Hand-over after the visit to the marine survey company.

They search the seabed for buried cables, pipes and old ordnance before construction. Divers can't go that deep, and a magnetometer towed from the ship flies too high. They want a tethered survey ROV that carries a magnetometer array and a camera that tilts. We expect to build twelve a year.

What they need:
- Work in sea water down to 600 m, IP68.
- A magnetic swath at least 1.6 m wide, with no gap over 0.5 m between sensors, and every sensor at least 0.8 m from any motor.
- 1 m/s along a survey line, dragging 10 m of free tether from its clump weight.
- Control of heading, depth, pitch and roll, since the array must stay level.
- Camera view at least 50 degrees up and down. Also lamps, imaging sonar, altimeter, compass, depth reading and acoustic positioning.
- An optional skid weighing 7 kg in water. With or without it, the vehicle must float up slowly if power is lost.

What it must fit:
- Their tether: 650 m long, 18 mm thick, two 4 mm2 power cores, an earth core and a data pair.
- Their supply: 400 V DC behind a 20 A breaker, 3.8 kW at rated thrust.
- Their crane hook, through a shackle with a 10 mm pin. The lift point sees 3.8 kN at launch.
- Their container, fully rigged: no more than 2.4 m long, 2.3 m wide and 0.85 m high.
- Their deck trolley: no more than 140 kg in air, ready to dive without the skid.

The ship carries few spares, so propulsion parts should interchange as far as possible.

Cost: they will buy if we can build it for 90,000 euros, instruments included. Tooling may add no more than 500 euros to each of the first twelve.

# The design

**Where the sensors can go**

A 1.6 m swath with gaps under 0.5 m needs four gaps, so five sensors. I space them 450 mm apart, which gives 1.8 m. Under the hull they would sit among the motors. A towed sled would drop whenever the vehicle stops. So the array goes ahead of the bow on two booms.

Two cross tubes, 2,070 mm long, carry the sensors. The nearest fluxgate lies 894 mm ahead of the bow datum and the nearest motor, the camera's, starts 52 mm behind it, so they are at least 0.94 m apart.

Booms, struts and cross tubes are 30 mm phenolic laminate with 2 mm walls, sawn to length. The array weighs roughly 7 kg, 34 N on each boom. With plain booms that load hangs 1.0 m ahead of the front clamp: 34 N m on a section modulus of 1,155 mm3 is 29 MPa, and 88 MPa at 3 g during launch. A strut that meets the boom 635 mm ahead of the bow cuts the lever to 0.27 m and the launch stress to about 24 MPa. I brace the booms. Foam cores in the cross tubes give back 1.1 kg in water (1.75 litres at 0.625 kg).

**Thrust**

At 1 m/s the dynamic pressure is 512 Pa. The body (0.68 x 0.55 m, drag coefficient 1) takes 191 N. With a coefficient of 1.2 the two cross tubes take 76 N and 10 m of tether 111 N: 378 N in all. Four horizontal thrusters of 150 N, turned 40 degrees, push 4 x 150 x cos 40 = 460 N ahead. At 45 degrees they would give 424 N. One vertical thruster could only hold depth. Three, a leaning pair forward and one 530 mm behind it, also control pitch and roll.

Each propeller needs 1.6 N m at 1,900 rpm. Driven directly, a 50 mm motor would need a stack about four times as long. A 14 mm stack gives 0.42 N m, and a 4:1 planetary reducer makes that 1.68 N m before losses, so there is hardly any spare: if over 5 per cent is lost, the stack must grow.

A shaft seal would run against 6 MPa in seven places. I use a magnetic coupling through a closed titanium hull instead. It slips at 2.5 N m, before the reducer reaches its 3 N m limit. The hull's 1.5 mm wall sees 72 MPa at 600 m. Ceramic thrust bearings on both sides of the hub's web carry the push ahead and astern, in water.

All seven thrusters share their pieces. Only the propeller's hand and the saddle's length differ. That suits the spares locker and makes batches of 84 turned housings a year.

**Power down a thin tether**

Seven motors at 48 V and 8.8 A, with lamps and instruments, take 3.1 kW, or 3.3 kW before converters of 94 per cent efficiency. The tether has 5.6 ohm, so 9.5 A arrives at 347 V: 3.8 kW at the supply. With all motors at their peak it is 17 A at 305 V, inside the breaker and the converters' 250 V minimum.

One 3 kW converter is too small, so there are two, one on each cap of the main pod. Each loses about 100 W through a 1 mm pad into the cap, which the sea cools. One feeds the four horizontal thrusters, the other the three vertical ones.

**Keeping 6 MPa out**

The pods are 6061-T6 tubes, bored, hard-anodised and sealed with O-rings. I size the tubes for 1.5 times the depth, 9 MPa. The 220 mm tube is bored out to an 8 mm wall on either side of a full ring and sees 129 MPa at the bore. The 90 mm tubes, with 4 mm walls, see 107 MPa. Yield is 240 MPa, and buckling would take over 30 MPa of pressure. The PVC sensor tubes see up to 39 of about 50 MPa.

The main pod's flat caps are the weaker part. At 25 mm thick they see about 118 MPa in the middle at 600 m, and threaded holes can nearly double the stress around them. At 9 MPa that makes about 350 MPa, over yield, so the caps must grow to about 31 mm. The tether's junction box is filled with oil and pressure-compensated, so its walls carry no depth load.

**Frame, float and lifting**

A kilogram of aluminium frame costs 0.62 kg of lift in water. Polypropylene floats. At twelve a year, 20 mm plate routed without tooling also suits the cost limit. Beams, deck and floor bars are held by M8 screws in steel barrel nuts. Each floor bar has one screw an end, so its ends sit in 4 mm grooves that stop it turning. Steel ribs stiffen the two bars under the main pod.

Polypropylene is too soft to span the lift point, so two milled aluminium bulkheads, 15 mm thick, lead the load to the side plates. The eye lies nearer the front one, which takes 3.8 x 126/185 = 2.6 kN and bends under 370 N m. I allow 450 N m for a sling that leans. Under 370 N m the chords at its windows see about 55 MPa, and I estimate 140 MPa at the screw holes.

The foam float and its blocks hold 43 litres at 400 kg/m3, which lifts 27 kg. Four 2 kg lead weights sit on the floor bars. They weigh 7.3 kg in water, so a 7 kg skid simply takes their place and their screw holes.

**Camera tilt**

The tilt turns at only 5 rpm, so O-rings on a 12 mm spindle are good enough. At 600 m the sea pushes the spindle in with 690 N. A circlip takes that through a ball bearing, and a pin in a slot keeps it off the gears. The outer O-ring drags with about 0.5 N m (6 MPa on 75 mm2, friction 0.2, 6 mm radius) against the motor's 3 N m. Camera and lamp sit on the tilt axis, so they balance.

**Making, building, servicing**

A single propeller mould would use up the whole 6,000 euro tooling allowance. Propellers, thruster saddles and array clamps are therefore laser-sintered in nylon. Pod saddles are milled from acetal, nozzles turned from polyethylene tube.

Thrusters, caps and pods are built and tried on the bench. Cross members go onto the starboard plate, then the port plate closes the frame. Lift fitting, float, beacon, booms and array follow. Thruster and pod leads have coils or folds, so a cap draws off with its wires joined. Each thruster unplugs and is held by two screws; those of the horizontal ones lie on the deck, under the float, which lifts off once its six nuts, the beacon shelf and the tether grips are unscrewed. The deck's edge blocks one screw of each front vertical thruster, so I slacken the saddle's pinch screw there and slide the thruster out upward. Sensor leads are tied under the booms, and screw-eye ties hold other long leads clear of the nozzles.

**Check against the brief**

- Depth 600 m and IP68: to be tested. The aluminium tubes hold by calculation; the main caps must be thickened, and a pair of them and a sensor tube need a pressure test first.
- Swath 1.8 m, gaps 450 mm, 0.94 m to the nearest motor (0.8 m asked): met. Stainless clamp screws sit close to the fluxgates, and their effect must be measured.
- 1 m/s: to be tested; 82 N in hand on rough drag figures. At that speed each thruster must still give 123 N, which is to be worked out.
- Heading, depth, pitch and roll: thrusters provided; control to be tested. Going astern, part of each stern jet brushes a side plate's post. The tether's loop crosses the starboard vertical nozzle and must be led clear.
- Camera: met, 60 degrees each way against 50. At full upward tilt the front beam shows about 10 degrees above the middle of the picture. The listed instruments all have a place and a lead; altimeter, beacon and flasher still need a 600 m rating.
- 7 kg skid and slow ascent: to be trimmed in a tank. I estimate 0.9 kg of spare buoyancy, but thicker main caps take about 0.8 kg of it, so foam must be added.
- Tether: met, with a gland and grips for 18 mm. Supply: to be tested; I calculate 3.8 kW at rated thrust, with nothing to spare, so the drives need a power limit for a warm tether.
- Lift, 3.8 kN: to be tested. The bulkheads hold by calculation, 170 against 240 MPa with a leaning sling, but the welded fitting needs a proof pull. The 10 mm pin fits its 11 mm eye: met.
- Size: met, 2.15 x 2.07 x 0.73 m against 2.4 x 2.3 x 0.85 m, over the clamps, stern tongue and beacon cage.
- Mass: met. With trim weights, cables and oil I estimate 121 kg against 140. The program's 99 kg is an earlier estimate without the trim weights.
- Spares: met, but for two propeller hands and two saddle lengths.
- Cost: not costed; parts and tooling must be priced against 90,000 and 500 euros a vehicle before release. Shared thrusters, routed plate and sintered nylon serve it.

design.py (build123d, millimetres) builds the pieces and their assembly, and ends with product, the parts list, where each made piece names the folder of its shop programs. Its other words: bodies: what moves as one, the first standing still; joins: how the copies of a body hold; joints: a tree, each at 0 in the pose drawn; couples: gears, screws, belts and cables; cables: drawn only; order: each copy with the way it comes from, and how far; show: about six seconds of the product at work; yearly: how many are made in a year; spec: the ratings, loads, sizes and flows of such a product; drives: what moves each axis; tools: tool points with their payload; balances: it walks, flies, swims or balances. Part 1 of 4:

FILE: design.py
"""Tethered survey ROV with seven thrusters, a tilting camera and a magnetometer array on two braced booms."""
import math

from build123d import *


# ---- Frame: white polypropylene plate
LENGTH, WIDTH, HEIGHT, PLATE = 1000, 680, 550, 20
INSIDE = WIDTH / 2 - PLATE  # half the room between the side plates
CORNER = 6  # radius of routed inside corners
EDGE_BREAK = 0.4  # on the milled aluminium pieces that hands and cables meet
SIDE_OUTLINE = [(0, HEIGHT), (0, 484), (44, 434), (84, 78), (66, 74), (10, 54), (10, 0), (998, 0), (1012, 40), (LENGTH, HEIGHT)]
FRONT_WINDOW = [(131, 352), (246, 352), (329, 480), (408, 352), (529, 352), (552, 60), (166, 60)]
REAR_WINDOW = [(614, 352), (922, 352), (932, 56), (648, 56)]
SLOT_X, SLOT_Z, SLOT_WIDTH, SLOT_LEAN = (110, 182, 795, 870), (400, 508), 36, 10
DRAIN_X, DRAIN_D = (274, 388), 16
FRONT_BEAM_X, FRONT_BEAM_LOW, FRONT_BEAM_BOLTS = 12, 484, (530, 503)
REAR_BEAM_X, REAR_BEAM_LOW, REAR_BEAM_BOLTS, REAR_TONGUE_LOW = 988, 395, (506, 413), 328
BEAM_ROUND, SIDE_ROUND = 4, 3
DECK_Z, DECK_X, DECK_BOLTS = 362, (104, 945), (139, 495, 701, 911)
DECK_RECESS = (162, 118)  # leaves room for the camera's leads
DECK_WINDOWS, DECK_WINDOW_W = ((245, 465), (640, 740)), 220  # they save weight, and let the water through when it dives
DECK_TOP, DECK_UNDER = DECK_Z + PLATE / 2, DECK_Z - PLATE / 2
BULKHEAD_X, BULKHEAD_BOLTS, BULKHEAD_LEG = (428, 613), (445, 390), 330
BULKHEAD_T, BULKHEAD_THREAD, CHORD = 15, 20, 16  # aluminium; the front one bends under 450 N m at launch
BULKHEAD_WINDOWS, LEG_TOP, BULKHEAD_CORNER = ((46, 120), (136, 206), (222, 286)), 402, 2
FLOOR_Z = 20
FLOOR_TOP, FLOOR_UNDER = FLOOR_Z + PLATE / 2, FLOOR_Z - PLATE / 2
FLOOR_BARS = {"bow": (80, 160, 118), "fore": (400, 495, 430), "aft": (568, 680, 635), "stern": (868, 988, 963)}  # front edge, rear edge, bolt
HOUSED, HOUSED_PLAY = 4, 0.2  # the floor bars' ends lie in grooves of the side plates, so that they can't turn on their screws
TENON_T, TENON_L, TENON_LEAD = 18, 6, 1  # cut to size from the top, since the plate is sold 0.7 thick or thin
RIBBED_BARS, RIB_T, RIB_H, RIB_Y = ("fore", "aft"), 4, 32, (130, 270, 316)  # steel ribs carry pods and weights: where they taper, and end
RIB_SCREWS, RIB_SLOT = (40, 150, 305), 3  # the outer screws lie in slots, since the bar shrinks in the cold
UNDER_SEAT = 2  # a screw's seat in a floor bar is so much deeper than its head is high
FENDER_X, FENDER_Y, FENDER_FLARE = 1070, (-220, -130), 60  # a tongue of the stern floor bar takes knocks before the control pod's plugs
LAMP_BAR, SONAR_BAR, BAR_WIDTH, BAR_BOLTS = (76, 425), (114, 96), 60, (-11, 11)
BARREL_IN, BARREL_D, BARREL_L, FRAME_SEAT = 25, 12, 16, 9  # barrel nuts stand 25 from the ends; the washers lie 9 deep
BAR_SEAT = 5
SHELF_X, SHELF_Y, SHELF_T, SHELF_SCREWS = (2, 68), (-118, 196), 10, (-92, 168)

# ---- Float
FLOAT_TOP, FLOAT_UNDER, FLOAT_PLAY = 535, 480, 2
KEEL, KEELS, LAYERS = (118, 264, 52), ((222, 0), (342, 0), (698, -184), (698, 82)), 2  # blocks bonded under the float, clear of the lift well
WING, WING_X, WING_Y = (156, 246, 52), 525, 193  # one more on each side, between the bulkheads
STUD_X, STUD_Y = (185, 510, 835), 170
STUDS = [(x, y) for x in STUD_X for y in (-STUD_Y, STUD_Y)]
STUD_LENGTH, STUD_UNDER, PENNY = 225, 14, (40, 8.4, 1.5)  # each stud is locked to the deck between two nuts
POST_D, POST_BORE = 25, 17
WELL_R, LIFT_WELL = 88, (402, 638, 68)
CORNER_NOTCH = (108, -228)

# ---- Thruster, along its own z from the housing's rear face toward the propeller
BODY_D, HOUSING_L, CAP_HEAD, CAP_END_D, CAP_ROOM_D, CAP_WALL = 65, 114, 44, 55, (38, 46), 12
SEAL_D, SPIGOT_L, SEAL_Z = 58, 19, 14.5
PILOT_STEP, PILOT_END, CAP_SCREW_Z, SUNK = 1, 10, 5, 0.2  # caps slide in without turning; radial screws hold them, outside the O-ring
PRESS, SEAT_PRESS = 0.09, 0.01  # interference of turned plates in their bores, and of bearing seats (k6)
SEAL_PLAY, GROOVE_DEPTH, GROOVE_W = 0.12, 1.65, 2.5  # for O-rings of 2 mm cord; the hard coat takes 0.08 of the play
PLATE_D, PLATE_Z, PLATE_SEAT_Z = 54, (33, 44), 36
BEARING_6800, BEARING_6001, LIP_D = (10, 19, 5), (12, 28, 8), 17
REAR_BEARING_Z, FRONT_BEARING_Z = 39, 71
WAVE_WASHER, WAVE_GAP = (18.6, 15.3, 0.25), 1  # outside, bore, strip; it is 1.9 high when free
STATOR_D, STATOR_Z, STACK, WINDING, AIR_GAP_D, AIR_GAP, ROTOR_BORE = 50, 51, 14, 4, 35, 0.6, 26
REDUCER_D, REDUCER_Z, RATIO = 36, (78, 106), 4
PINION_SEAT, PINION_Z, OUTPUT_D, OUTPUT_END, FLAT = 6, (79, 88), 8, 140, 0.5
HULL_SPIGOT_D, HULL_SEAL_Z, HULL_FLANGE, HULL_D, HULL_BORE, HULL_END, HULL_WALL = 42, 110.5, 5, 34, 31, 168, 4
PIN_D, PIN_END, THRUST_BEARING, WEB = 10, 194, (10, 24, 9), 4
MAGNET_Z, INNER_MAGNET_D, OUTER_MAGNET_D, SLEEVE_FLANGE = (130, 162), 30, (38, 48), (42, 2)
HUB_D, HUB_Z, BLADES, BLADE_PITCH, BLADE_Z, TIP_GAP = 56, (129, 190), 4, 116, 157, 0.8  # takes 1.6 N m at 1,900 rpm and gives 150 N
THROAT_D, NOZZLE_D, NOZZLE_Z, SPIDER_T, SPIDER_SEAT, SPIDER_PCD = 140, 168, (127, 192), 8, 4, 156
SPIDER_ARM, SPIDER_EYE = 6, 10
NOZZLE_PCD, BOARD_PCD, PLATE_RECESS, LEAD_HOLE_AT, LEAD_HOLE_D = 54, 47, 42, 19.5, 7
BOARD_T, DRIVE_BOARD_D = 1.6, 56
WEB_Z = HULL_END + THRUST_BEARING[2]
ASTERN_Z = WEB_Z + WEB + THRUST_BEARING[2]  # a thrust bearing lies on each side of the hub's web
CLIP_Z = ASTERN_Z + 0.1
PORT, PORT_PITCH, PORT_L, PLUG_END = 12, 1.5, 10, 58  # bulkhead connectors, M12 x 1.5; the face seal under each hexagon is left out
ELBOW = (34, 40)  # an elbow plug's lead leaves so far beside the port, and so high over it
POWER_PORT, POWER_PLUG_END = 16, 66  # the 400 V link has a larger shell, M16 x 1.5, that fits no other port
BUTTON, BUTTON_STUD, BUTTON_AT = (16, 10), 5, 19.5  # zinc anodes of the small housings

# ---- Where the thrusters stand
VECTOR, LEAN = 40, 12
BOW_NOZZLE, STERN_NOZZLE, LEVEL_Z = (228, 236), (925, 142), 226  # all four blow aft: the bow pair through the side windows, the stern pair out of the open stern
UPRIGHT_X, UPRIGHT_Y, UPRIGHT_TOP = 322, 222, 528
STERN_X, STERN_TOP = 852, 495
SADDLE_Z = {"level": 42, "upright": 27, "stern": 55, "tilt": 91}  # along the housing

# ---- Saddles and straps: bore, width, screws from the middle, half the foot, foot screws from the middle, their thread
POD_CLAMP = (90, 20, 54, 50, 36, 6)
MAIN_CLAMP = (220, 25, 128, 115, 90, 8)
LUG, CLAMP_GAP, CLAMP_PLAY = 25, 1, 0.1

# ---- A thruster stands in its own flow on a thin slit band and two faired legs
BAND_W, BAND_T, BAND_EDGE, BAND_TAPER, BAND_LEAD = 50, 4, 1.5, 10, 0.5
BAND_SCREW_X, BAND_LUG, LUG_HEIGHTS = 41.5, (30, 18, 24), (10, 12)  # the lug's ellipse: its middle and half axes; its height under the head and at the nut
LEG, LEG_X = (9, 48), (12, 26)  # its section; from the middle at the band and at the foot
FOOT, FOOT_SCREWS, FOOT_SEAT = (62, 16), 13, 10  # two M8 screws in line with the flow, their nuts in pockets
SHORT_REACH, LONG_REACH = BULKHEAD_X[0] - BULKHEAD_T / 2 - UPRIGHT_X, DECK_UNDER - LEVEL_Z

# ---- Camera tilt, along its own z from the housing's rear face
TILT_X, TILT_Y, TILT_RANGE, TILT_STOP = 70, -176, 60, 65
TILT_Z = LAMP_BAR[1] - PLATE / 2 - SHORT_REACH
TILT_L, MOUNT_Z, TILT_ROOM_END, TILT_BEARING_Z, TILT_SEAL_Z = 128, (70, 76), 84, (88, 104), (117.5, 123.5)
CIRCLIP, CIRCLIP_GROOVE = (1.2, 2.9, 4.8, 5.4), (29.4, 1.3)  # DIN 472 28 x 1.2: thickness, width, lugs, gap
SPINDLE_D, SPINDLE_BORE, SPINDLE_Z, SPINDLE_PIN_Z, COLLAR_D = 11.94, 12.1, (78, 154), 142, 16
SPINDLE_END_D, SPINDLE_CONE = 10, (125.5, 128.5)  # the cross hole passes the O-rings untouched, and the cone spreads them
MOUNT_PLAY, MOUNT_PCD, TILT_ROOM_D, FORK_LEAD = 0.06, 44, 36, 0.6  # the mount slides in, and is screwed on from the open end
GEAR_MOTOR_D, GEAR_MOTOR_L, GEAR_MOTOR_PCD, GEAR_SHAFT_END = 36, 85, 28, 90
DRIVE_PIN, DRIVE_PIN_Z, FORK = (3, 12), 82, (3.05, 6.5)  # the motor's cross pin slides in the spindle's slot, so no end load reaches the gears
CRADLE_T, CRADLE_Z, CAMERA_D, CAMERA_Z, LAMP_D, SPOT_Z = 30, 129, 56, 190, 40, 246
CRADLE_HUB, STOP_LUG, STOP_R = 14, 24, 26  # a lug of the cradle meets two screw heads on the housing

# ---- Pods, along their own z from the front cap's inner face
MAIN_D, MAIN_BORE, MAIN_SEAL_D, MAIN_L, MAIN_CAP, MAIN_SPIGOT = MAIN_CLAMP[0], 194, 197, 330, 25, 15
MAIN_X, MAIN_Z, MAIN_SADDLES, MAIN_PCD, MAIN_PORT_PCD, ANODE_THREAD = 380, 155, (478, 657), 208.5, 150, 11
JACK_THREAD, LOCK_WASHER = 12, (10, 5.3, 0.6)  # three of a cap's own screws jack it off; toothed washers earth the tube to the caps
CONVERTER, CONVERTER_BASE, CONVERTER_EAR = (125, 72, 22), 4, 11  # each cap carries one, and is its heat sink
PAD_T, PAD_SQUEEZE = 1, 0.15
CLINCH_D, EARTH_LUG = 4.2, (8, 1.6, 20, 5.5)  # the ring terminal's width, palm, length and barrel
POWER_BOARD, POWER_BOARD_Z, TERMINAL_H = (110, 120), 30, 10
POD_D, POD_BORE, POD_SEAL_D, POD_CAP, POD_SKIRT, POD_PORT_PCD = POD_CLAMP[0], 78, 80, 16, 12, 56  # the tube runs on over each cap by the skirt
MAIN_BAY, POD_BAY = (204, 34), (82, 8)  # behind each seal a tube is bored wider: to what, and the ring left in the middle; 130 and 110 MPa at 900 m
BAY_START = 28
VENT_AT = 16
POD_Y, POD_Z = 228, 92
DIGITISER_POD, CONTROL_POD = (430, 170, (465, 585)), (856, 130, (900, 972))  # front of the room, its length, saddles
POD_TRAY = (2, 62, 122, 26, -8, 18)
POD_BOARD, POD_BOARD_Z = (58, 96), 72
STANDOFF, BOARD_EDGE = 6, 4.5
BOX_AT, BOX, BOX_WALL, BOX_FLOOR, GASKET_T, LID_T = (932, 215), (120, 150, 56), 12, 10, 2, 10
BOX_PORT_Z, BOX_PORTS, GLAND = 32, (-40, 0, 40), 32
COMPENSATOR_X = (420, 610)

SWITCH, SWITCH_Z, SWITCH_SCREWS = (40, 70, 14), 70, (-28, 28)

# ---- Where leads meet the boards, from each board's middle
DRIVE_SOCKETS = {"48 V": (-2.8, 9.4), "return": (2.8, 9.4), "U": (-15.5, -5.2), "V": (-3.2, -5.2), "W": (9.1, -5.2), "Hall sensors": (-10.5, -18.2), "RS-485": (14.8, -17)}
POWER_SOCKETS = {"48 V": (0, -39.5), "return": (0, -53), "link": (-38, 52), "lamp 1": (20, 24), "lamp 2": (38, 24), "leak probe": (29, 52),
                 **{f"{kind} {k}": (x, y) for kind, y in (("thruster", -18.5), ("line", -9)) for k, x in enumerate((-38, -19, 19, 38), 1)}}
INSTRUMENTS = ("camera", "sonar", "altimeter", "digitiser", "beacon", "transponder")
CONTROL_SOCKETS = {"link": (0, 43), "camera tilt": (22, -27), "network switch": (22, -9), "depth sensor": (22, 7), "leak probe": (1, -42), "compass": (0, -26),
                   **{name: (-22, 29 - 12.4 * k) for k, name in enumerate(INSTRUMENTS)}}
DIGITISER_SOCKETS = {"link": (0, -43), **{f"fluxgate {k}": at for k, at in enumerate(((-14, 36), (0, 36), (14, 36), (-20, 27), (20, 27)), 1)}}

# ---- Lift point, beacon and instruments
LIFT_BASE, LIFT_BOLT_Y, LUG_T, LUG_X, LUG_TOP, EYE = (222, 110, 6), 35, 8, (442, 600), 586, (487, 592)
LUG_CORNER = 2  # hands, sling and tether meet the lug's top
TETHER_D, TETHER_Z, GRIP_X, GRIP, GRIP_SCREWS = 18, 562, (453, 521, 589), (46, 14, 20), 16
GRIP_Y, GRIP_SQUEEZE, GRIP_BELL = -LUG_T / 2 - GRIP[1], 1, 4
BEACON_AT, BEACON_D, BEACON_Z, CAGE_R, CAGE_H, CAGE_ROD = (38, 62), 42, (72, 140), 25, 168, 3
BEACON_STUD, CAGE_SEAT = 22, 3  # a nut and four push-on washers hold beacon and cage from below
LAMP_Y, LAMP_RISE, LAMP_L, LAMP_FOOT = 182, 23, 100, (68, 88)
SONAR_Y, SONAR, ALTIMETER_AT, ALTIMETER_D = -190, (112, 130, 75), (338, -268), 50
COMPASS_X, COMPASS, COMPASS_FOOT, COMPASS_HOLE = 520, (50, 62), (88, 6, 35), 24  # on the deck, 300 from the nearest motor; foot: width, thickness, screws
FLASHER_AT, TRANSPONDER_Z, TRANSPONDER_Y, TRANSPONDER_CLAMPS = (-272, 512), 503, (-225, 75), (-170, 10)
BALLAST, BALLAST_Y = (60, 100, 30), 115
BALLAST_X = {"fore": 430, "aft": 610}  # two on each bar; a payload takes their place and their eight screw holes

# ---- Booms and array
TUBE_D, TUBE_WALL, CROSSING = 30, 2, 33
ARRAY_X, ARRAY_Z, SPAN, SPLICE_Y, FERRULE_L = (-1045, -862), 125, 2070, 680, 120
CORE_D, CORE_L, CORE_Y = 25.8, 280, (10, 310, 745)  # rods of float foam in the cross tubes bear the array's weight in water
BOOM_REACH, BOOM_X, BOOM_CLAMPS = 25, (-1072, 625), (110, 599)
BOOM_Y, BOOM_Z = WIDTH / 2 + BOOM_REACH, ARRAY_Z + CROSSING
BOOM_CLAMP_W, BOOM_SCREWS, BOOM_EAR, BOOM_FEET, BOOM_FOOT_T = 30, 23, 14, 39, 11
PIVOT_X, PIVOT_RISE, STRUT_ANGLE, STRUT_RUN, STRUT_CLAMP, STRUT_BOLT = -635, 36, 22.6, (26, 850), 779, 54
RING_D, RING_W, PINCH_AT, PINCH_T, SLIT, NUT_POCKET = 42, 36, 27, 22, 2, 5
FIN_Y, FIN_T, FIN_GAP, FIN_SEAT, FIN_SCREWS = (-1025, -300, 300, 1025), 20, 0.4, 10, (27, 138, 236, 371)
FIN_TAIL, FIN_POCKET = 8, 11
FIN_EDGE = [(-27, 0), (4, 37), (95, 47), (245, 41), (460, 11)]  # tangent arcs, from the front tube
SENSOR_PITCH, CARRIER_X, SENSOR_X, SENSOR_DROP, SENSOR_TIES = 450, (-1070, -750), -830, 38, (-990, -905)
SENSOR_L, SENSOR_BORE, SENSOR_CAP, SENSOR_FLOOR, FLUXGATE_Z, SET_SCREW_GROOVE = 182, 22, 12, 22, 64, (20, 4.2)
TIE_W, TIE_T, BOOM_TIES, TRANSPONDER_D = 4.8, 1.3, (-530, -330, -110), 46
BEAM_TIES = (-313, -126, 204)
TIE_EYE, TIE_NECK, TIE_THREAD = (10, 5.3, 2), 9, 11  # screw-eye ties hold the cables inside the frame: the eye, and from it to the bundle

PITCH = {3: 0.5, 4: 0.7, 5: 0.8, 6: 1, 8: 1.25, 10: 1.5, PORT: PORT_PITCH, POWER_PORT: 1.5, GLAND: 1.5}
CLEAR = {3: 3.4, 4: 4.5, 5: 5.5, 6: 6.6, 8: 9}
CAP_HEADS = {3: (5.5, 2.5), 4: (7, 3), 5: (8.5, 4), 6: (10, 5), 8: (13, 6)}  # ISO 4762: head, key
SUNK_HEADS = {3: (6.72, 2), 4: (8.96, 2.5)}  # ISO 10642: head, key
NUTS = {5: (8, 4.7, 6.2), 6: (10, 5.2, 7), 8: (13, 6.8, 9.2)}  # ISO 7040, with nylon insert: flats, hexagon, height
WASHERS = {4: (9, 4.3, 0.8), 5: (10, 5.3, 1), 6: (12, 6.4, 1.6), 8: (16, 8.4, 1.6)}  # ISO 7089: outside, bore, thickness
X, Y, Z = Vector(1, 0, 0), Vector(0, 1, 0), Vector(0, 0, 1)
SIDES = (-1, 1)
BASE = (Align.CENTER, Align.CENTER, Align.MIN)


def spot(x, y, z, way=Z, x_dir=None):
    """A place whose z looks along way."""
    return Location(Plane((x, y, z), x_dir=x_dir, z_dir=way))


def circle_of(pcd, count, z, way=Z, first=0):
    """Places evenly spaced on a pitch circle."""
    turns = [math.radians(first + 360 * k / count) for k in range(count)]
    return [spot(pcd / 2 * math.cos(a), pcd / 2 * math.sin(a), z, way) for a in turns]


def round_the(d, count, z, first=0):
    """Places evenly spaced round a cylinder, looking outward."""
    return [Rot(0, 0, first + 360 * k / count) * spot(d / 2, 0, z, X) for k in range(count)]


def outline(points, radius=0):
    """A flat polygon with rounded corners."""
    with BuildSketch() as sketch:
        Polygon(*points, align=None)
        if radius:
            fillet(sketch.vertices(), radius)
    face = sketch.face()
    return face if face.normal_at().Z > 0 else -face


def corners(profile):
    """The corners (diameter, z) of a turned profile; a third figure is that corner's chamfer."""
    points = []
    for before, (d, z, *edge), after in zip(profile[-1:] + profile, profile, profile[1:] + profile[:1]):
        for other in (before, after) if edge else (None,):
            step = Vector((other[0] - d) / 2, other[1] - z).normalized() * edge[0] if edge else Vector()
            points.append((d + 2 * step.X, z + step.Y))
    return points


def half_section(profile):
    """The face that is revolved about z."""
    return Plane.XZ * outline([(d / 2, z) for d, z in corners(profile)])


def groove(d, z, depth=GROOVE_DEPTH, width=GROOVE_W, play=SEAL_PLAY):
    """The corners of an O-ring groove in a spigot for the bore d."""
    return [(d - play, z - width / 2), (d - 2 * depth, z - width / 2), (d - 2 * depth, z + width / 2), (d - play, z + width / 2)]


def holes(places, d, depth, point=False):
    """Holes that go in at each place, against its z; blind ones end in the drill's point."""
    cutter = Solid.revolve(half_section([(0, 0), (d, 0), (d, -depth), (0, -depth - 0.3 * d * point)]), 360, Axis.Z)
    add([place * cutter for place in places], mode=Mode.SUBTRACT)


def tapped(places, d, depth):
    """Blind threads, drilled three pitches deeper."""
    holes(places, d, depth)
    holes(places, round(d - PITCH[d] + 0.01, 1), depth + 3 * PITCH[d], point=True)


def countersunk(places, d, depth):
    """Clearance holes in which the heads lie just under a round face."""
    mouth = SUNK_HEADS[d][0] + 2 * SUNK
    cutter = Solid.revolve(half_section([(0, 1), (mouth + 2, 1), (CLEAR[d], (CLEAR[d] - mouth) / 2), (CLEAR[d], -depth), (0, -depth)]), 360, Axis.Z)
    add([place * cutter for place in places], mode=Mode.SUBTRACT)


def rounded_inside(sketch, radius=CORNER):
    """Rounds the inside corners of a sketch, as the cutter leaves them."""
    face = sketch.face()
    around = [Vector(math.cos(k * math.pi / 12 + 0.1), math.sin(k * math.pi / 12 + 0.1)) * 0.2 for k in range(24)]
    inside = [v for v in sketch.vertices() if sum(face.is_inside(Vector(v) + step) for step in around) > 13]
    if inside:
        fillet(inside, radius)


# ---- Places that several pieces share
def thruster_places():
    """Each thruster's name, place, propeller hand and kind of mounting. A thruster's -y looks at the plate that carries it."""
    c, s = math.cos(math.radians(VECTOR)), math.sin(math.radians(VECTOR))
    up, out = math.cos(math.radians(LEAN)), math.sin(math.radians(LEAN))
    found = []
    for side, hand in zip(SIDES, ("port", "starboard")):
        for end, (x, y), way in (("bow", BOW_NOZZLE, Vector(c, side * s, 0)), ("stern", STERN_NOZZLE, Vector(c, -side * s, 0))):
            found.append((f"{hand} {end}", spot(x, side * y, LEVEL_Z, way, way.cross(Z)) * Pos(0, 0, -BLADE_Z), side, "level"))
        way = Vector(0, -side * out, up)
        found.append((f"{hand} vertical", spot(UPRIGHT_X, side * UPRIGHT_Y, UPRIGHT_TOP, way, way.cross(X)) * Pos(0, 0, -NOZZLE_Z[1]), side, "upright"))
    return found + [("stern vertical", spot(STERN_X, 0, STERN_TOP - NOZZLE_Z[1], Z, Y), 1, "stern")]


THRUSTERS = thruster_places()
TILT = spot(TILT_X, TILT_Y, TILT_Z, Y, X)
STRUTS = [spot(PIVOT_X, side * BOOM_Y, BOOM_Z + PIVOT_RISE) * Rot(0, 90 - STRUT_ANGLE, 0) for side in SIDES]
REAR_FACE = REAR_BEAM_X + PLATE / 2


def lying(x, y, z):
    """The place of a pod or saddle whose z runs aft and whose y looks up."""
    return spot(x, y, z, X, Y)


def thruster_saddles(kind):
    return [place * Pos(0, 0, SADDLE_Z[kind]) for _, place, _, mounting in THRUSTERS if mounting == kind]


def floor_saddles(bar):
    """The saddles on a floor bar: name, place, clamp and reach."""
    front, rear, _ = FLOOR_BARS[bar]
    small = [(x, side * POD_Y) for x in DIGITISER_POD[2] for side in SIDES] + [(x, -POD_Y) for x in CONTROL_POD[2]]
    return [("Main pod saddle", lying(x, 0, MAIN_Z), MAIN_CLAMP, MAIN_Z - FLOOR_TOP) for x in MAIN_SADDLES if front < x < rear] + [
        ("Pod saddle", lying(x, y, POD_Z), POD_CLAMP, POD_Z - FLOOR_TOP) for x, y in small if front < x < rear]


def foot_screws(saddle, clamp, reach):
    """Where a pod saddle's screws go into the underside of its bar."""
    return [saddle * spot(side * clamp[4], -reach - PLATE, 0, -Y) for side in SIDES]


def leg_screws(saddle, reach, plate=PLATE):
    """Where a thruster saddle's screws go into the far face of its plate."""
    return [saddle * spot(0, -reach - plate, side * FOOT_SCREWS, -Y) for side in SIDES]


def rib_screws(bar):
    return [spot(FLOOR_BARS[bar][1], side * y, FLOOR_Z, X) for y in RIB_SCREWS for side in SIDES]


def boom_clamps(side):
    """The three clamps on a side plate; a clamp's y looks away from the plate."""
    places = [spot(x, side * BOOM_Y, BOOM_Z, X, Y.cross(X) * side) for x in BOOM_CLAMPS]
    return places + [STRUTS[side > 0] * Pos(0, 0, STRUT_CLAMP) * Rot(0, 0, 90 - 90 * side)]


def clamp_screws(clamp, height, apart=BOOM_FEET):
    return [clamp * spot(side * apart, height, 0, Y) for side in SIDES]


TRANSPONDER_SADDLES = [spot(REAR_FACE + BOOM_REACH, y, TRANSPONDER_Z, Y, Z) for y in TRANSPONDER_CLAMPS]
BOLTS = {  # (x, z) of the frame screws of each cross member, and the way that its barrel nuts look
    "Front beam": ([(FRONT_BEAM_X, z) for z in FRONT_BEAM_BOLTS], X), "Rear beam": ([(REAR_BEAM_X, z) for z in REAR_BEAM_BOLTS], -X),
    "Deck": ([(x, DECK_Z) for x in DECK_BOLTS], Z),
    **{f"{bar.capitalize()} floor bar": ([(sizes[2], FLOOR_Z)], Z) for bar, sizes in FLOOR_BARS.items()}}
BULKHEAD_SCREWS = {name: [(x, z) for z in BULKHEAD_BOLTS] for name, x in zip(("Front bulkhead", "Rear bulkhead"), BULKHEAD_X)}
BAR_SCREWS = {name: [(x + dx, z) for dx in BAR_BOLTS] for name, (x, z) in (("Lamp bar", LAMP_BAR), ("Sonar bar", SONAR_BAR))}


def barrel_nuts(member):
    """Where each nut goes into the member's face; its x lies along the screw."""
    bolts, way = BOLTS[member]
    return [spot(*(Vector(x, side * (INSIDE - BARREL_IN), z) + way * PLATE / 2), way, Y) for x, z in bolts for side in SIDES]


def barrel_holes(member):
    """A nut that stands upright rests on its pocket's floor, in line with the screw."""
    bolts, way = BOLTS[member]
    housed = HOUSED * ("floor" in member)
    holes(barrel_nuts(member), BARREL_D + 0.2, (PLATE + BARREL_L) / 2 if way == Z else PLATE)
    holes([spot(x, side * (INSIDE + housed), z, Y * side) for x, z in bolts for side in SIDES], CLEAR[8], BARREL_IN + 14 + housed, point=True)


def sunk_seats(places, d):
    """Clearance holes in a floor bar whose screw heads and washers lie inside its underside."""
    holes(places, CLEAR[d], PLATE)
    holes(places, WASHERS[d][0] + 1, d + UNDER_SEAT)


def across(x, face, thick=PLATE):
    """A face drawn in (y, z), set on the front side of the upright plate at x."""
    return Plane.YZ.offset(x - thick / 2) * face


def bulkhead_anode(member):
    """On the face that looks at the other bulkhead."""
    x = BULKHEAD_SCREWS[member][0][0]
    way = 1 if x == BULKHEAD_X[0] else -1
    return spot(x + way * BULKHEAD_T / 2, 0, (DECK_TOP + FLOAT_UNDER) / 2, X * way)


def lamp_place(side):
    return spot(-8, side * LAMP_Y, LAMP_BAR[1] + PLATE / 2 + LAMP_RISE, X, Y)


LAMP_SCREWS = [lamp_place(side) * spot(0, -LAMP_RISE - PLATE, z, -Y) for side in SIDES for z in LAMP_FOOT]
SONAR_SCREWS = [spot(SONAR_BAR[0], SONAR_Y + side * 40, SONAR_BAR[1] - PLATE / 2, -Z) for side in SIDES]
ALTIMETER_SCREWS = [spot(ALTIMETER_AT[0], ALTIMETER_AT[1] + side * 33, FLOOR_TOP) for side in SIDES]
COMPASS_SCREWS = [spot(COMPASS_X, side * COMPASS_FOOT[2], DECK_TOP) for side in SIDES]
FLASHER_SCREWS = [spot(FRONT_BEAM_X - PLATE / 2, FLASHER_AT[0] + 15 + side * 12, FLASHER_AT[1] + 4, -X) for side in SIDES]
CAGE_LEGS = [Pos(*BEACON_AT) * leg for leg in circle_of(2 * CAGE_R, 4, HEIGHT, -Z, 45)]
BOX_FEET = [(0, side * (BOX[1] - BOX_WALL) / 2) for side in SIDES]
BOX_SCREWS = [spot(BOX_AT[0] + x, BOX_AT[1] + y, FLOOR_UNDER, -Z) for x, y in BOX_FEET]
LID_SCREWS = [(i * (BOX[0] - BOX_WALL) / 2, j * (BOX[1] - BOX_WALL) / 2) for i in SIDES for j in (-1, -0.28, 0.28, 1)] + [
    (i * 18, j * (BOX[1] - BOX_WALL) / 2) for i in SIDES for j in SIDES]


def ballast_screws(place):
    return [place * spot(0, side * 30, 0, -Z) for side in SIDES]


def ballast_places(bar):
    return [Pos(BALLAST_X[bar], side * BALLAST_Y, FLOOR_TOP) for side in SIDES if bar in BALLAST_X]


def tie(member, bundle, screw, up, away):
    """A screw-eye tie: the piece that carries it, its bundle's diameter, and the place under the bundle, which lies away from the screw."""
    return member, bundle, spot(*screw, up, -away) * Pos(-bundle / 2 - TIE_NECK, 0, 0)


def flank_tie(side):
    """On a main pod saddle's sloping side, in the saddle's own coordinates."""
    shoulder, foot = Vector(side * (MAIN_CLAMP[2] + 7), -28), Vector(side * MAIN_CLAMP[3], FLOOR_TOP - MAIN_Z)
    down = (foot - shoulder).normalized()
    return tie("Main pod saddle", 22, shoulder + down * 20, Z.cross(down) * side, -down)


def side_tie(side, bundle, x, z, away=-X):
    return tie("Port side plate" if side < 0 else "Starboard side plate", bundle, (x, side * INSIDE, z), -Y * side, away)


POST_TIES, SILL_TIE = ((95, 290), (139, 158)), (256, 36)
TIES = {
    "port post 1": side_tie(-1, 7, *POST_TIES[0]), "starboard post 1": side_tie(1, 12, *POST_TIES[0]),
    "port post 2": side_tie(-1, 12, *POST_TIES[1]), "starboard post 2": side_tie(1, 12, *POST_TIES[1]),
    "port sill": side_tie(-1, 10, *SILL_TIE, Z - X / 2), "starboard sill": side_tie(1, 7, *SILL_TIE, Z + X / 4),
    "port lamp": tie("Deck", 7, (DECK_RECESS[0], -78, DECK_Z), -X, -Y), "starboard lamp": tie("Deck", 7, (DECK_RECESS[0], 78, DECK_Z), -X, Y),
    "port deck": tie("Deck", 10, (592, -262, DECK_UNDER), -Z, -Y),
    "compass 1": tie("Deck", 7, (598, -82, DECK_UNDER), -Z, -X - Y),
    "compass 2": tie("Aft floor bar", 7, (645, -186, FLOOR_TOP), Z, -Y),
    "port boom": tie("Bow floor bar", 12, (100, -270, FLOOR_TOP), Z, Y),
    "starboard boom": tie("Bow floor bar", 10, (108, 150, FLOOR_TOP), Z, -X),
    "bow array": tie("Bow floor bar", 10, (105, -110, FLOOR_TOP), Z, X + Y),
    "bow port": tie("Bow floor bar", 12, (136, -190, FLOOR_TOP), Z, X - Y / 2),
    "bow starboard": tie("Bow floor bar", 7, (136, 200, FLOOR_TOP), Z, X),
    "bow middle": tie("Bow floor bar", 7, (136, 20, FLOOR_TOP), Z, X),
    "sonar": tie("Sonar bar", 7, (130, -48, SONAR_BAR[1] + PLATE / 2), Z, -Y),
    "altimeter 1": tie("Fore floor bar", 7, (484, -296, FLOOR_TOP), Z, -Y),
    "altimeter 2": tie("Aft floor bar", 7, (665, -278, FLOOR_TOP), Z, -Y),
    "tether data": tie("Stern floor bar", 7, (930, 20, FLOOR_TOP), Z, -X - Y),
    "beacon": tie("Stern floor bar", 7, (962, -122, FLOOR_TOP), Z, -Y),
    "transponder": tie("Rear beam", 7, (REAR_FACE, -252, 415), X, -Y),
}
FLANK_TIES = [flank_tie(side) for side in SIDES]


def tie_screw(bundle, place):
    return place * Pos(bundle / 2 + TIE_NECK, 0, 0)


def tie_holes(member):
    screws = [tie_screw(bundle, place) for carrier, bundle, place in [*TIES.values(), *FLANK_TIES] if carrier == member]
    if screws:
        tapped(screws, 5, TIE_THREAD)


# ---- Frame
def side_plate(side):
    """The plate of that side, with its screw heads sunk in the outer face."""
    outer = lambda points: [spot(x, side * WIDTH / 2, z, Y * side) for x, z in points]
    with BuildPart() as plate:
        with BuildSketch(Plane.XZ.offset(-side * (INSIDE + PLATE / 2))):
            add(outline(SIDE_OUTLINE, CORNER))
            for window in (FRONT_WINDOW, REAR_WINDOW):
                add(outline(window, CORNER), mode=Mode.SUBTRACT)
            for x in SLOT_X:
                low, high = SLOT_Z
                add(outline([(x, high), (x + SLOT_WIDTH, high), (x + SLOT_WIDTH + SLOT_LEAN, low), (x + SLOT_LEAN, low)], CORNER), mode=Mode.SUBTRACT)
            with Locations(*[(x, 0) for x in DRAIN_X]):
                Circle(DRAIN_D / 2, mode=Mode.SUBTRACT)
        extrude(amount=PLATE / 2, both=True)
        fillet(plate.faces().sort_by(Axis.Y)[-(side > 0)].outer_wire().edges(), SIDE_ROUND)
        frame = outer([bolt for bolts, _ in BOLTS.values() for bolt in bolts] + sum(BULKHEAD_SCREWS.values(), []))
        holes(frame, CLEAR[8], PLATE)
        holes(frame, 17, FRAME_SEAT)
        bars = outer([screw for screws in BAR_SCREWS.values() for screw in screws])
        holes(bars, CLEAR[5], PLATE)
        holes(bars, 10, BAR_SEAT)
        holes([screw for clamp in boom_clamps(side) for screw in clamp_screws(clamp, -BOOM_REACH)], 6, PLATE)
        with BuildSketch(Plane.XZ.offset(-side * INSIDE)):
            for front, rear, _ in FLOOR_BARS.values():
                with Locations(((front + rear) / 2, FLOOR_UNDER + TENON_T / 2)):
                    RectangleRounded(rear - front + 2 * CORNER, TENON_T + HOUSED_PLAY, CORNER)
        extrude(amount=-side * HOUSED, mode=Mode.SUBTRACT)
        tie_holes("Port side plate")
    return plate.part


def make_port_side_plate():
    return side_plate(-1)


def make_starboard_side_plate():
    with BuildPart() as plate:
        add(mirror(make_port_side_plate(), Plane.XZ, mode=Mode.PRIVATE))
    return plate.part


def make_front_beam():
    with BuildPart() as beam:
        extrude(across(FRONT_BEAM_X, outline([(-INSIDE, FRONT_BEAM_LOW), (INSIDE, FRONT_BEAM_LOW), (INSIDE, HEIGHT), (-INSIDE, HEIGHT)])), PLATE)
        fillet(beam.edges().filter_by(Axis.Y).group_by(Axis.X)[0], BEAM_ROUND)
        barrel_holes("Front beam")
        tapped([spot(FRONT_BEAM_X + 1, y, HEIGHT) for y in SHELF_SCREWS], 5, 18)
        holes(FLASHER_SCREWS, CLEAR[5], PLATE)
    return beam.part


def make_rear_beam():
    half = [(INSIDE, HEIGHT), (INSIDE, REAR_BEAM_LOW), (85, REAR_BEAM_LOW), (50, REAR_TONGUE_LOW)]  # the tongue carries the stern thruster
    with BuildPart() as beam:
        with BuildSketch() as face:
            add(outline(half + [(-y, z) for y, z in half[::-1]]))
            rounded_inside(face)
        extrude(across(REAR_BEAM_X, face.face()), PLATE)
        fillet(beam.edges().filter_by(Axis.Y).group_by(Axis.Z)[-1].sort_by(Axis.X)[0], BEAM_ROUND)
        barrel_holes("Rear beam")
        holes(leg_screws(thruster_saddles("stern")[0], LONG_REACH), CLEAR[8], PLATE)
        holes([screw for saddle in TRANSPONDER_SADDLES for screw in clamp_screws(saddle, -BOOM_REACH)], 6, PLATE)
        tie_holes("Rear beam")
    return beam.part


def make_deck():
    """Carries the horizontal thrusters, the compass and the float's studs."""
    front, rear = DECK_X
    notch_rear, notch_y = BULKHEAD_X[0] + PLATE / 2 + 14, 190
    half = [DECK_RECESS, (front, DECK_RECESS[1]), (front, INSIDE), (232, INSIDE), (232, notch_y), (notch_rear, notch_y), (notch_rear, INSIDE), (rear, INSIDE), (rear, WELL_R + 4)]
    with BuildPart() as deck:
        with BuildSketch(Plane.XY.offset(DECK_UNDER)) as face:
            add(outline(half + [(x, -y) for x, y in half[::-1]]))
            with Locations((rear, 0)):
                SlotCenterToCenter(2 * (rear - STERN_X), 2 * WELL_R + 8, mode=Mode.SUBTRACT)
            for start, end in DECK_WINDOWS:
                with Locations(((start + end) / 2, 0)):
                    RectangleRounded(end - start, DECK_WINDOW_W, 25, mode=Mode.SUBTRACT)
            with Locations((COMPASS_X, 0)):
                Circle(COMPASS_HOLE / 2, mode=Mode.SUBTRACT)
            rounded_inside(face)
        extrude(amount=PLATE)
        barrel_holes("Deck")
        holes([screw for saddle in thruster_saddles("level") for screw in leg_screws(saddle, LONG_REACH)], CLEAR[8], PLATE)
        holes([spot(x, y, DECK_TOP) for x, y in STUDS], CLEAR[8], PLATE)
        holes(COMPASS_SCREWS, 5, PLATE)
        tie_holes("Deck")
    return deck.part


def bulkhead(member, legs):
    """An aluminium cross beam that leads the lift point's load into the side plates."""
    bolts = BULKHEAD_SCREWS[member]
    x, low, high = bolts[0][0], DECK_TOP + CHORD, FLOAT_UNDER - CHORD
    half = [(INSIDE, FLOAT_UNDER)] + ([(INSIDE, BULKHEAD_LEG), (205, BULKHEAD_LEG), (205, DECK_TOP)] if legs else [(INSIDE, DECK_TOP)])
    with BuildPart() as plate:
        with BuildSketch() as face:
            add(outline(half + [(-y, z) for y, z in half[::-1]]))
            for (inner, outer), sill in zip(BULKHEAD_WINDOWS, (low, low, LEG_TOP if legs else low)):
                with Locations(*[(side * (inner + outer) / 2, (sill + high) / 2) for side in SIDES]):
                    RectangleRounded(outer - inner, high - sill, 12, mode=Mode.SUBTRACT)
            rounded_inside(face)
            fillet(face.vertices().group_by(Axis.Y)[0], BULKHEAD_CORNER)
        extrude(across(x, face.face(), BULKHEAD_T), BULKHEAD_T)
        chamfer(plate.faces().filter_by(Axis.X).edges(), EDGE_BREAK)
        tapped([spot(x, side * INSIDE, z, Y * side) for _, z in bolts for side in SIDES], 8, BULKHEAD_THREAD)
        tapped([spot(x, side * LIFT_BOLT_Y, FLOAT_UNDER) for side in SIDES], 8, BULKHEAD_THREAD + 8)
        holes([bulkhead_anode(member)], 6, BULKHEAD_T)
        if legs:
            holes([screw for saddle in thruster_saddles("upright") for screw in leg_screws(saddle, SHORT_REACH, BULKHEAD_T)], CLEAR[8], BULKHEAD_T)
    return plate.part


def make_front_bulkhead():
    return bulkhead("Front bulkhead", legs=True)


def make_rear_bulkhead():
    return bulkhead("Rear bulkhead", legs=False)


def floor_bar(bar):
    front, rear, _ = FLOOR_BARS[bar]
    member, end, (x, y), (port, starboard) = f"{bar.capitalize()} floor bar", INSIDE + HOUSED, ALTIMETER_AT, FENDER_Y
    ear = [(front, y + 48), (x - 40, y + 48), (x - 40, y - 42), (front, y - 42)] * (bar == "fore")
    fender = [(rear, port - FENDER_FLARE), (FENDER_X, port), (FENDER_X, starboard), (rear, starboard + FENDER_FLARE)] * (bar == "stern")
    with BuildPart() as plate:
        with BuildSketch(Plane.XY.offset(FLOOR_UNDER)) as face:
            add(outline([(rear, -end), *fender, (rear, end), (front, end), *ear, (front, -end)]))
            if ear:
                with Locations(ALTIMETER_AT):
                    Circle(ALTIMETER_D / 2 + 0.25, mode=Mode.SUBTRACT)
            if fender:
                fillet(face.vertices().group_by(Axis.X)[-1], 20)
            rounded_inside(face)
        extrude(amount=PLATE)
        with Locations(*[((front + rear) / 2, side * end, FLOOR_UNDER + TENON_T) for side in SIDES]):
            Box(rear - front, 2 * TENON_L, PLATE, align=BASE, mode=Mode.SUBTRACT)
        tips = plate.edges().filter_by(Axis.X).group_by(Axis.Y)
        chamfer(tips[0] + tips[-1], TENON_LEAD)
        barrel_holes(member)
        tie_holes(member)
        for _, saddle, clamp, reach in floor_saddles(bar):
            sunk_seats(foot_screws(saddle, clamp, reach), clamp[5])
        for weight in ballast_places(bar):
            sunk_seats(ballast_screws(weight * Pos(0, 0, -PLATE)), 6)
        if bar in RIBBED_BARS:
            tapped(rib_screws(bar), 6, 21)
        if ear:
            holes(ALTIMETER_SCREWS, 5, PLATE)
        if fender:
            sunk_seats(BOX_SCREWS, 5)
    return plate.part


def make_bow_floor_bar():
    return floor_bar("bow")


def make_fore_floor_bar():
    return floor_bar("fore")


def make_aft_floor_bar():
    return floor_bar("aft")


def make_stern_floor_bar():
    return floor_bar("stern")


def make_floor_rib():
    """Drawn flat; it stands on edge behind its bar, flush with the underside."""
    (full, low, end), (inner, *outer) = RIB_Y, RIB_SCREWS
    half = [(end, 0), (end, PLATE), (low, PLATE), (full, RIB_H)]
    with BuildPart() as rib:
        with BuildSketch():
            add(outline(half + [(-x, y) for x, y in half[::-1]], 3))
            with Locations(*[(side * inner, PLATE / 2) for side in SIDES]):
                Circle(CLEAR[6] / 2, mode=Mode.SUBTRACT)
            with Locations(*[(side * x, PLATE / 2) for x in outer for side in SIDES]):
                SlotCenterToCenter(RIB_SLOT, CLEAR[6], mode=Mode.SUBTRACT)
        extrude(amount=RIB_T)
    return rib.part


def instrument_bar(member, centre):
    with BuildPart() as bar:
        with Locations((centre[0], 0, centre[1])):
            Box(BAR_WIDTH + 12 * (member == "Lamp bar"), 2 * INSIDE, PLATE)
        tapped([spot(x, side * INSIDE, z, Y * side) for x, z in BAR_SCREWS[member] for side in SIDES], 5, 23)
        holes(LAMP_SCREWS if member == "Lamp bar" else SONAR_SCREWS, CLEAR[5], PLATE)
        tie_holes(member)
        if member == "Lamp bar":
            holes(leg_screws(TILT * Pos(0, 0, SADDLE_Z["tilt"]), SHORT_REACH), CLEAR[8], PLATE)
    return bar.part


def make_lamp_bar():
    return instrument_bar("Lamp bar", LAMP_BAR)


def make_sonar_bar():
    return instrument_bar("Sonar bar", SONAR_BAR)


def make_beacon_shelf():
    top = HEIGHT + SHELF_T
    with BuildPart() as shelf:
        with BuildSketch(Plane.XY.offset(HEIGHT)):
            add(outline([(SHELF_X[i], SHELF_Y[j]) for i, j in ((0, 0), (1, 0), (1, 1), (0, 1))], CORNER))
        extrude(amount=SHELF_T)
        holes([spot(FRONT_BEAM_X + 1, y, top) for y in SHELF_SCREWS], CLEAR[5], SHELF_T)
        holes([spot(*BEACON_AT, top)], CLEAR[8], SHELF_T)
        holes(CAGE_LEGS, CAGE_ROD - 0.1, SHELF_T)
        holes(CAGE_LEGS, 11, CAGE_SEAT)
    return shelf.part


def make_float():
    """Rigid closed-cell PVC buoyancy foam, subsea grade of 400 kg/m3 for 600 m, like the blocks under it; its glass skin is left out."""
    front, rear, half = FRONT_BEAM_X + PLATE / 2 + FLOAT_PLAY, REAR_BEAM_X - PLATE / 2 - FLOAT_PLAY, INSIDE - FLOAT_PLAY
    with BuildPart() as block:
        with BuildSketch(Plane.XY.offset(FLOAT_UNDER)) as plan:
            add(outline([(front, CORNER_NOTCH[1]), CORNER_NOTCH, (CORNER_NOTCH[0], -half), (rear, -half), (rear, half), (front, half)]))
            with Locations(*[(UPRIGHT_X, side * half) for side in SIDES]):
                SlotCenterToCenter(2 * (half - UPRIGHT_Y), 2 * WELL_R, rotation=90, mode=Mode.SUBTRACT)
            with Locations((rear, 0)):
                SlotCenterToCenter(2 * (rear - STERN_X), 2 * WELL_R, mode=Mode.SUBTRACT)
            with Locations(((LIFT_WELL[0] + LIFT_WELL[1]) / 2, 0)):
                Rectangle(LIFT_WELL[1] - LIFT_WELL[0], 2 * LIFT_WELL[2], mode=Mode.SUBTRACT)
            rounded_inside(plan, 12)
        extrude(amount=FLOAT_TOP - FLOAT_UNDER)
        fillet(block.edges().group_by(Axis.Z)[-1], BEAM_ROUND)
        holes([spot(x, y, FLOAT_TOP) for x, y in STUDS], CLEAR[8], FLOAT_TOP - FLOAT_UNDER)
    return block.part


def foam_block(size, post=None):
    with BuildPart() as block:
        with BuildSketch():
            RectangleRounded(*size[:2], 12)
            if post:
                with Locations(post):
                    Circle(POST_D / 2 + FLOAT_PLAY, mode=Mode.SUBTRACT)
        extrude(amount=size[2])
    return block.part


def make_float_keel():
    return foam_block(KEEL)


def make_float_wing():
    return foam_block(WING, (STUD_X[1] - WING_X, STUD_Y - WING_Y))


def tube(d, bore, length):
    with BuildPart() as piece:
        with BuildSketch():
            Circle(d / 2)
            Circle(bore / 2, mode=Mode.SUBTRACT)
        extrude(amount=length)
    return piece.part


def make_float_post():
    return tube(POST_D, POST_BORE, FLOAT_UNDER - DECK_TOP)  # stands on the deck, over the stud's nut


# ---- Lift point
def make_lift_base():
    with BuildPart() as base:
        with BuildSketch():
            RectangleRounded(*LIFT_BASE[:2], 10)
            with GridLocations(BULKHEAD_X[1] - BULKHEAD_X[0], 2 * LIFT_BOLT_Y, 2, 2):
                Circle(CLEAR[8] / 2, mode=Mode.SUBTRACT)
        extrude(amount=LIFT_BASE[2])
    return base.part


def make_lift_lug():
    """Drawn flat, with the vehicle's z as its y."""
    low, (x0, x1), (ex, ez) = FLOAT_UNDER + LIFT_BASE[2], LUG_X, EYE
    with BuildPart() as lug:
        with BuildSketch() as face:
            add(outline([(x0, low), (x1, low), (x1, LUG_TOP), (ex + 32, LUG_TOP), (ex + 10, ez + 17), (ex - 10, ez + 17), (ex - 32, LUG_TOP), (x0, LUG_TOP)]))
            fillet(face.vertices().filter_by_position(Axis.Y, LUG_TOP, ez + 17), LUG_CORNER)
            with Locations(EYE):
                Circle(5.5, mode=Mode.SUBTRACT)  # for a 10 mm shackle pin
            with Locations(((x0 + x1) / 2, low + 28)):
                SlotOverall(100, 22, mode=Mode.SUBTRACT)
        extrude(amount=LUG_T)
        holes([spot(x, TETHER_Z + side * GRIP_SCREWS, LUG_T) for x in GRIP_X for side in SIDES], 5, LUG_T)
    return lug.part


def make_tether_grip():
    """Half a grip; two of them squeeze the tether's jacket, which leaves them over bell mouths."""
    length, thick, width = GRIP
    with BuildPart() as grip:
        with BuildSketch():
            Rectangle(length, thick, align=(Align.CENTER, Align.MIN))
            Circle((TETHER_D - GRIP_SQUEEZE) / 2, mode=Mode.SUBTRACT)
        extrude(amount=width / 2, both=True)
        fillet(grip.edges().filter_by(GeomType.CIRCLE), GRIP_BELL)
        holes([spot(side * GRIP_SCREWS, thick, 0, Y) for side in SIDES], CLEAR[5], thick)
    return grip.part


def cage_hoop(height):
    with BuildPart() as hoop:
        with BuildLine(Plane.XZ) as path:
            Line((-CAGE_R, -SHELF_T), (-CAGE_R, height - CAGE_R))
            ThreePointArc((-CAGE_R, height - CAGE_R), (0, height), (CAGE_R, height - CAGE_R))
            Line((CAGE_R, height - CAGE_R), (CAGE_R, -SHELF_T))
        with BuildSketch(Plane((-CAGE_R, 0, -SHELF_T))):
            Circle(CAGE_ROD / 2)
        sweep(path=path.line)
    return hoop.part


def make_inner_cage_hoop():
    return cage_hoop(CAGE_H)


def make_outer_cage_hoop():
    return cage_hoop(CAGE_H + CAGE_ROD + 0.5)

# ---- Saddles and straps: the round work runs along z, the foot looks to -y
def saddle(clamp, reach):
    bore, width, screws, foot, foot_screw, thread = clamp
    half, top = screws + 7, -CLAMP_GAP / 2
    with BuildPart() as block:
        with BuildSketch():
            add(outline([(half, top), (half, -28), (foot, -reach), (-foot, -reach), (-half, -28), (-half, top)]))
            Circle((bore + CLAMP_PLAY) / 2, mode=Mode.SUBTRACT)
        extrude(amount=width / 2, both=True)
        tapped([spot(side * screws, top, 0, Y) for side in SIDES], 6, 17)
        tapped([spot(side * foot_screw, -reach, 0, -Y) for side in SIDES], thread, 22)
    return block.part


def strap(bore, width, screws, wall, lug, radius=CORNER):
    with BuildPart() as band:
        with BuildSketch() as face:
            Circle(bore / 2 + wall)
            Rectangle(2 * screws + 14, 2 * lug)
            Circle((bore + CLAMP_PLAY) / 2, mode=Mode.SUBTRACT)
            split(bisect_by=Plane.XZ.offset(-CLAMP_GAP / 2), keep=Keep.BOTTOM)
            rounded_inside(face, radius)
        extrude(amount=width / 2, both=True)
        holes([spot(side * screws, lug, 0, Y) for side in SIDES], CLEAR[6], lug)
    return band.part


BAND_SCREW = spot(BAND_SCREW_X, LUG_HEIGHTS[0], 0, Y, Z)
BAND_NUT = spot(BAND_SCREW_X, NUT_POCKET - LUG_HEIGHTS[1], 0, -Y, Z)


def leg_nuts(reach):
    return [spot(0, FOOT_SEAT - reach, side * FOOT_SCREWS, Y, X) for side in SIDES]


def slit_band():
    """Thinned toward its edges, with a faired lug for the pinch screw and its nut."""
    bore, half = BODY_D + CLAMP_PLAY, BAND_W / 2
    rim = [(bore, half, BAND_LEAD), (bore + 2 * BAND_EDGE, half), (bore + 2 * BAND_T, half - BAND_TAPER)]
    with BuildPart() as band:
        revolve(half_section(rim + [(d, -z, *lead) for d, z, *lead in rim[::-1]]), Axis.Z)
        with BuildSketch(Plane.XZ.offset(-LUG_HEIGHTS[0])):
            with Locations((BAND_LUG[0], 0)):
                Ellipse(*BAND_LUG[1:])
        extrude(amount=sum(LUG_HEIGHTS))
        Cylinder(bore / 2, 2 * BAND_W, mode=Mode.SUBTRACT)
        Box(BODY_D, SLIT, 2 * BAND_W, align=(Align.MIN, Align.CENTER, Align.CENTER), mode=Mode.SUBTRACT)
        holes([BAND_SCREW], CLEAR[5], sum(LUG_HEIGHTS))
        extrude(BAND_NUT * hexagon(NUTS[5][0] + 0.3), NUT_POCKET, mode=Mode.SUBTRACT)
    return band.part


def thruster_saddle(reach):
    (width, thick), (top, bottom) = FOOT, LEG_X
    with BuildPart() as mount:
        with BuildSketch(Plane.XZ.offset(reach)):
            RectangleRounded(width, BAND_W, 8)
        extrude(amount=-thick)
        for side in SIDES:
            for x, y in ((bottom, thick - reach), (top, 4 - BODY_D / 2)):
                with BuildSketch(Plane.XZ.offset(-y)):
                    with Locations((side * x, 0)):
                        Ellipse(LEG[0] / 2, LEG[1] / 2)
            loft()
        Cylinder(BODY_D / 2 + 1, 2 * BAND_W, mode=Mode.SUBTRACT)
        add(slit_band())
        holes(leg_screws(Location(), reach, 0), CLEAR[8], thick)
        for nut in leg_nuts(reach):
            extrude(nut * hexagon(NUTS[8][0] + 0.3), thick - FOOT_SEAT, mode=Mode.SUBTRACT)
    return mount.part


def make_long_thruster_saddle():
    return thruster_saddle(LONG_REACH)


def make_short_thruster_saddle():
    return thruster_saddle(SHORT_REACH)


def make_pod_saddle():
    return saddle(POD_CLAMP, POD_Z - FLOOR_TOP)


def make_pod_strap():
    return strap(*POD_CLAMP[:3], 7, LUG)


def make_main_pod_saddle():
    with BuildPart() as block:
        add(saddle(MAIN_CLAMP, MAIN_Z - FLOOR_TOP))
        tie_holes("Main pod saddle")
    return block.part


def make_main_pod_strap():
    return strap(*MAIN_CLAMP[:3], 10, LUG)


def make_boom_saddle():
    with BuildPart() as block:
        with BuildSketch() as face:
            with Locations((0, -BOOM_REACH)):
                Rectangle(2 * BOOM_SCREWS + 14, BOOM_REACH - CLAMP_GAP / 2, align=(Align.CENTER, Align.MIN))
                Rectangle(2 * BOOM_FEET + 16, BOOM_FOOT_T, align=(Align.CENTER, Align.MIN))
            rounded_inside(face, 3.5)
            Circle((TUBE_D + CLAMP_PLAY) / 2, mode=Mode.SUBTRACT)
        extrude(amount=BOOM_CLAMP_W / 2, both=True)
        holes(clamp_screws(Location(), BOOM_FOOT_T - BOOM_REACH), CLEAR[6], BOOM_FOOT_T)
        holes(clamp_screws(Location(), 0, BOOM_SCREWS), 6, BOOM_REACH)
    return block.part


def make_boom_strap():
    return strap(TUBE_D, BOOM_CLAMP_W, BOOM_SCREWS, 5.5, BOOM_EAR, 3.5)


# ---- Thruster. A profile runs up the outside and back down the inside.
def turned(profile):
    with BuildPart() as piece:
        revolve(half_section(profile), Axis.Z)
    return piece.part


def cap_mouth(seal_d, mouth=0):
    """The inside of a tube's end, from the seal bore outward. The pilot is wider, so that the O-ring passes the screw holes uncut."""
    return [(seal_d, PILOT_END + 1.5), (seal_d + PILOT_STEP, PILOT_END), (seal_d + PILOT_STEP, mouth, 0.4)]


def cap_spigot(seal_d, shoulder=0, depth=GROOVE_DEPTH, width=GROOVE_W):
    """The outside of a cap from its shoulder on: pilot, O-ring groove, lead-in."""
    pilot, end = seal_d + PILOT_STEP - SEAL_PLAY, PILOT_END - 0.5
    return [(pilot, shoulder), (pilot, end, 0.2), (seal_d - SEAL_PLAY, end), *groove(seal_d, SEAL_Z, depth, width), (seal_d - SEAL_PLAY, SPIGOT_L, 0.8)]


def end_screws(d):
    return round_the(d, 3, CAP_SCREW_Z, 30)


END_PORT, END_ANODE = spot(0, 0, -CAP_HEAD, -Z), spot(0, BUTTON_AT, -CAP_HEAD, -Z)


def housing_profile():
    stack_end, bearing_end = STATOR_Z + STACK, FRONT_BEARING_Z + BEARING_6800[2]
    return [(BODY_D, 0, 0.5), (BODY_D, HOUSING_L, 0.5), (HULL_SPIGOT_D, HOUSING_L, 1), (HULL_SPIGOT_D, REDUCER_Z[1]), (REDUCER_D, REDUCER_Z[1], 0.5), (REDUCER_D, REDUCER_Z[0]),
            (LIP_D, REDUCER_Z[0]), (LIP_D, bearing_end), (BEARING_6800[1], bearing_end), (BEARING_6800[1], FRONT_BEARING_Z, 0.4), (STATOR_D - 2.4, FRONT_BEARING_Z),
            (STATOR_D - 2.4, stack_end), (STATOR_D + 0.05, stack_end), (STATOR_D + 0.05, PLATE_Z[1], 0.5), (PLATE_D, PLATE_Z[1]), (PLATE_D, PLATE_SEAT_Z, 0.5), (SEAL_D, PLATE_SEAT_Z),
            *cap_mouth(SEAL_D)]


def make_thruster_housing():
    with BuildPart() as housing:
        revolve(half_section(housing_profile()), Axis.Z)
        tapped(circle_of(NOZZLE_PCD, 4, HOUSING_L, first=45), 4, 12)
        countersunk(end_screws(BODY_D), 3, 4)
    return housing.part


def end_cap_profile():
    floor, (room, mouth) = CAP_WALL - CAP_HEAD, CAP_ROOM_D
    return [(CAP_END_D, -CAP_HEAD, 1), (CAP_END_D, -22), (BODY_D, -14), (BODY_D, 0, 0.5), *cap_spigot(SEAL_D), (mouth, SPIGOT_L, 0.5), (mouth, PILOT_END), (room, PILOT_END, 0.5),
            (room, floor), (PORT, floor), (PORT, -CAP_HEAD)]


def make_end_cap():
    with BuildPart() as cap:
        revolve(half_section(end_cap_profile()), Axis.Z)
        tapped(end_screws(SEAL_D + PILOT_STEP - SEAL_PLAY), 3, 6)
        tapped([END_ANODE], 4, BUTTON_STUD + 1)
    return cap.part


def bearing_plate_profile():
    rear, front = PLATE_Z
    seat, bore = REAR_BEARING_Z - WAVE_GAP, BEARING_6800[1] + 0.02  # the outer ring still slides once the plate is pressed in
    return [(PLATE_D + PRESS, rear, 0.3), (PLATE_D + PRESS, front, 0.6), (bore, front, 0.4), (bore, seat), (15.5, seat), (15.5, rear + 3), (PLATE_RECESS, rear + 3), (PLATE_RECESS, rear)]


def make_bearing_plate():
    with BuildPart() as plate:
        revolve(half_section(bearing_plate_profile()), Axis.Z)
        holes(circle_of(BOARD_PCD, 2, PLATE_Z[1]), 3, PLATE_Z[1] - PLATE_Z[0])
        holes([spot(0, LEAD_HOLE_AT, PLATE_Z[1])], LEAD_HOLE_D + 1, PLATE_Z[1] - PLATE_Z[0])
    return plate.part


def motor_shaft_profile():
    journal, width = BEARING_6800[0] + SEAT_PRESS, BEARING_6800[2]
    low, high = REAR_BEARING_Z + width + 0.6, FRONT_BEARING_Z - 0.6  # the hub throws grease back into the bearings
    return [(0, REAR_BEARING_Z), (journal, REAR_BEARING_Z, 0.4), (journal, REAR_BEARING_Z + width), (12.5, REAR_BEARING_Z + width), (12.5, low), (ROTOR_BORE + 3, low, 0.3),
            (ROTOR_BORE + 3, STATOR_Z - 2), (ROTOR_BORE - 0.04, STATOR_Z - 2), (ROTOR_BORE - 0.04, high, 0.5), (12.5, high), (12.5, FRONT_BEARING_Z), (journal, FRONT_BEARING_Z),
            (journal, FRONT_BEARING_Z + width + 0.5, 0.4), (PINION_SEAT - 0.02, FRONT_BEARING_Z + width + 0.5), (PINION_SEAT - 0.02, PINION_Z[1], 0.4), (0, PINION_Z[1])]


def flat_on(d, z, play=0):
    """What a flat takes off a shaft, from z to its end."""
    return Pos(d / 2 - FLAT + play, -d, z) * Solid.make_box(d, 2 * d, 80)


def make_motor_shaft():
    with BuildPart() as shaft:
        revolve(half_section(motor_shaft_profile()), Axis.Z)
        add(flat_on(PINION_SEAT, PINION_Z[0]), mode=Mode.SUBTRACT)
    return shaft.part


def hull_profile():
    flange, spigot = HOUSING_L + HULL_FLANGE, REDUCER_Z[1] + 0.2
    return [(HULL_SPIGOT_D - SEAL_PLAY, spigot, 0.8), *groove(HULL_SPIGOT_D, HULL_SEAL_Z), (HULL_SPIGOT_D - SEAL_PLAY, HOUSING_L), (BODY_D, HOUSING_L, 0.5), (BODY_D, flange, 0.5), (HULL_D, flange),
            (HULL_D, HULL_END, 1), (PIN_D - 0.02, HULL_END), *groove(PIN_D, CLIP_Z + 0.55, 1, 1.1, 0.02), (PIN_D - 0.02, PIN_END, 0.5), (0, PIN_END),  # groove for DIN 6799 8
            (0, HULL_END - HULL_WALL), (HULL_BORE, HULL_END - HULL_WALL), (HULL_BORE, spigot, 0.5)]
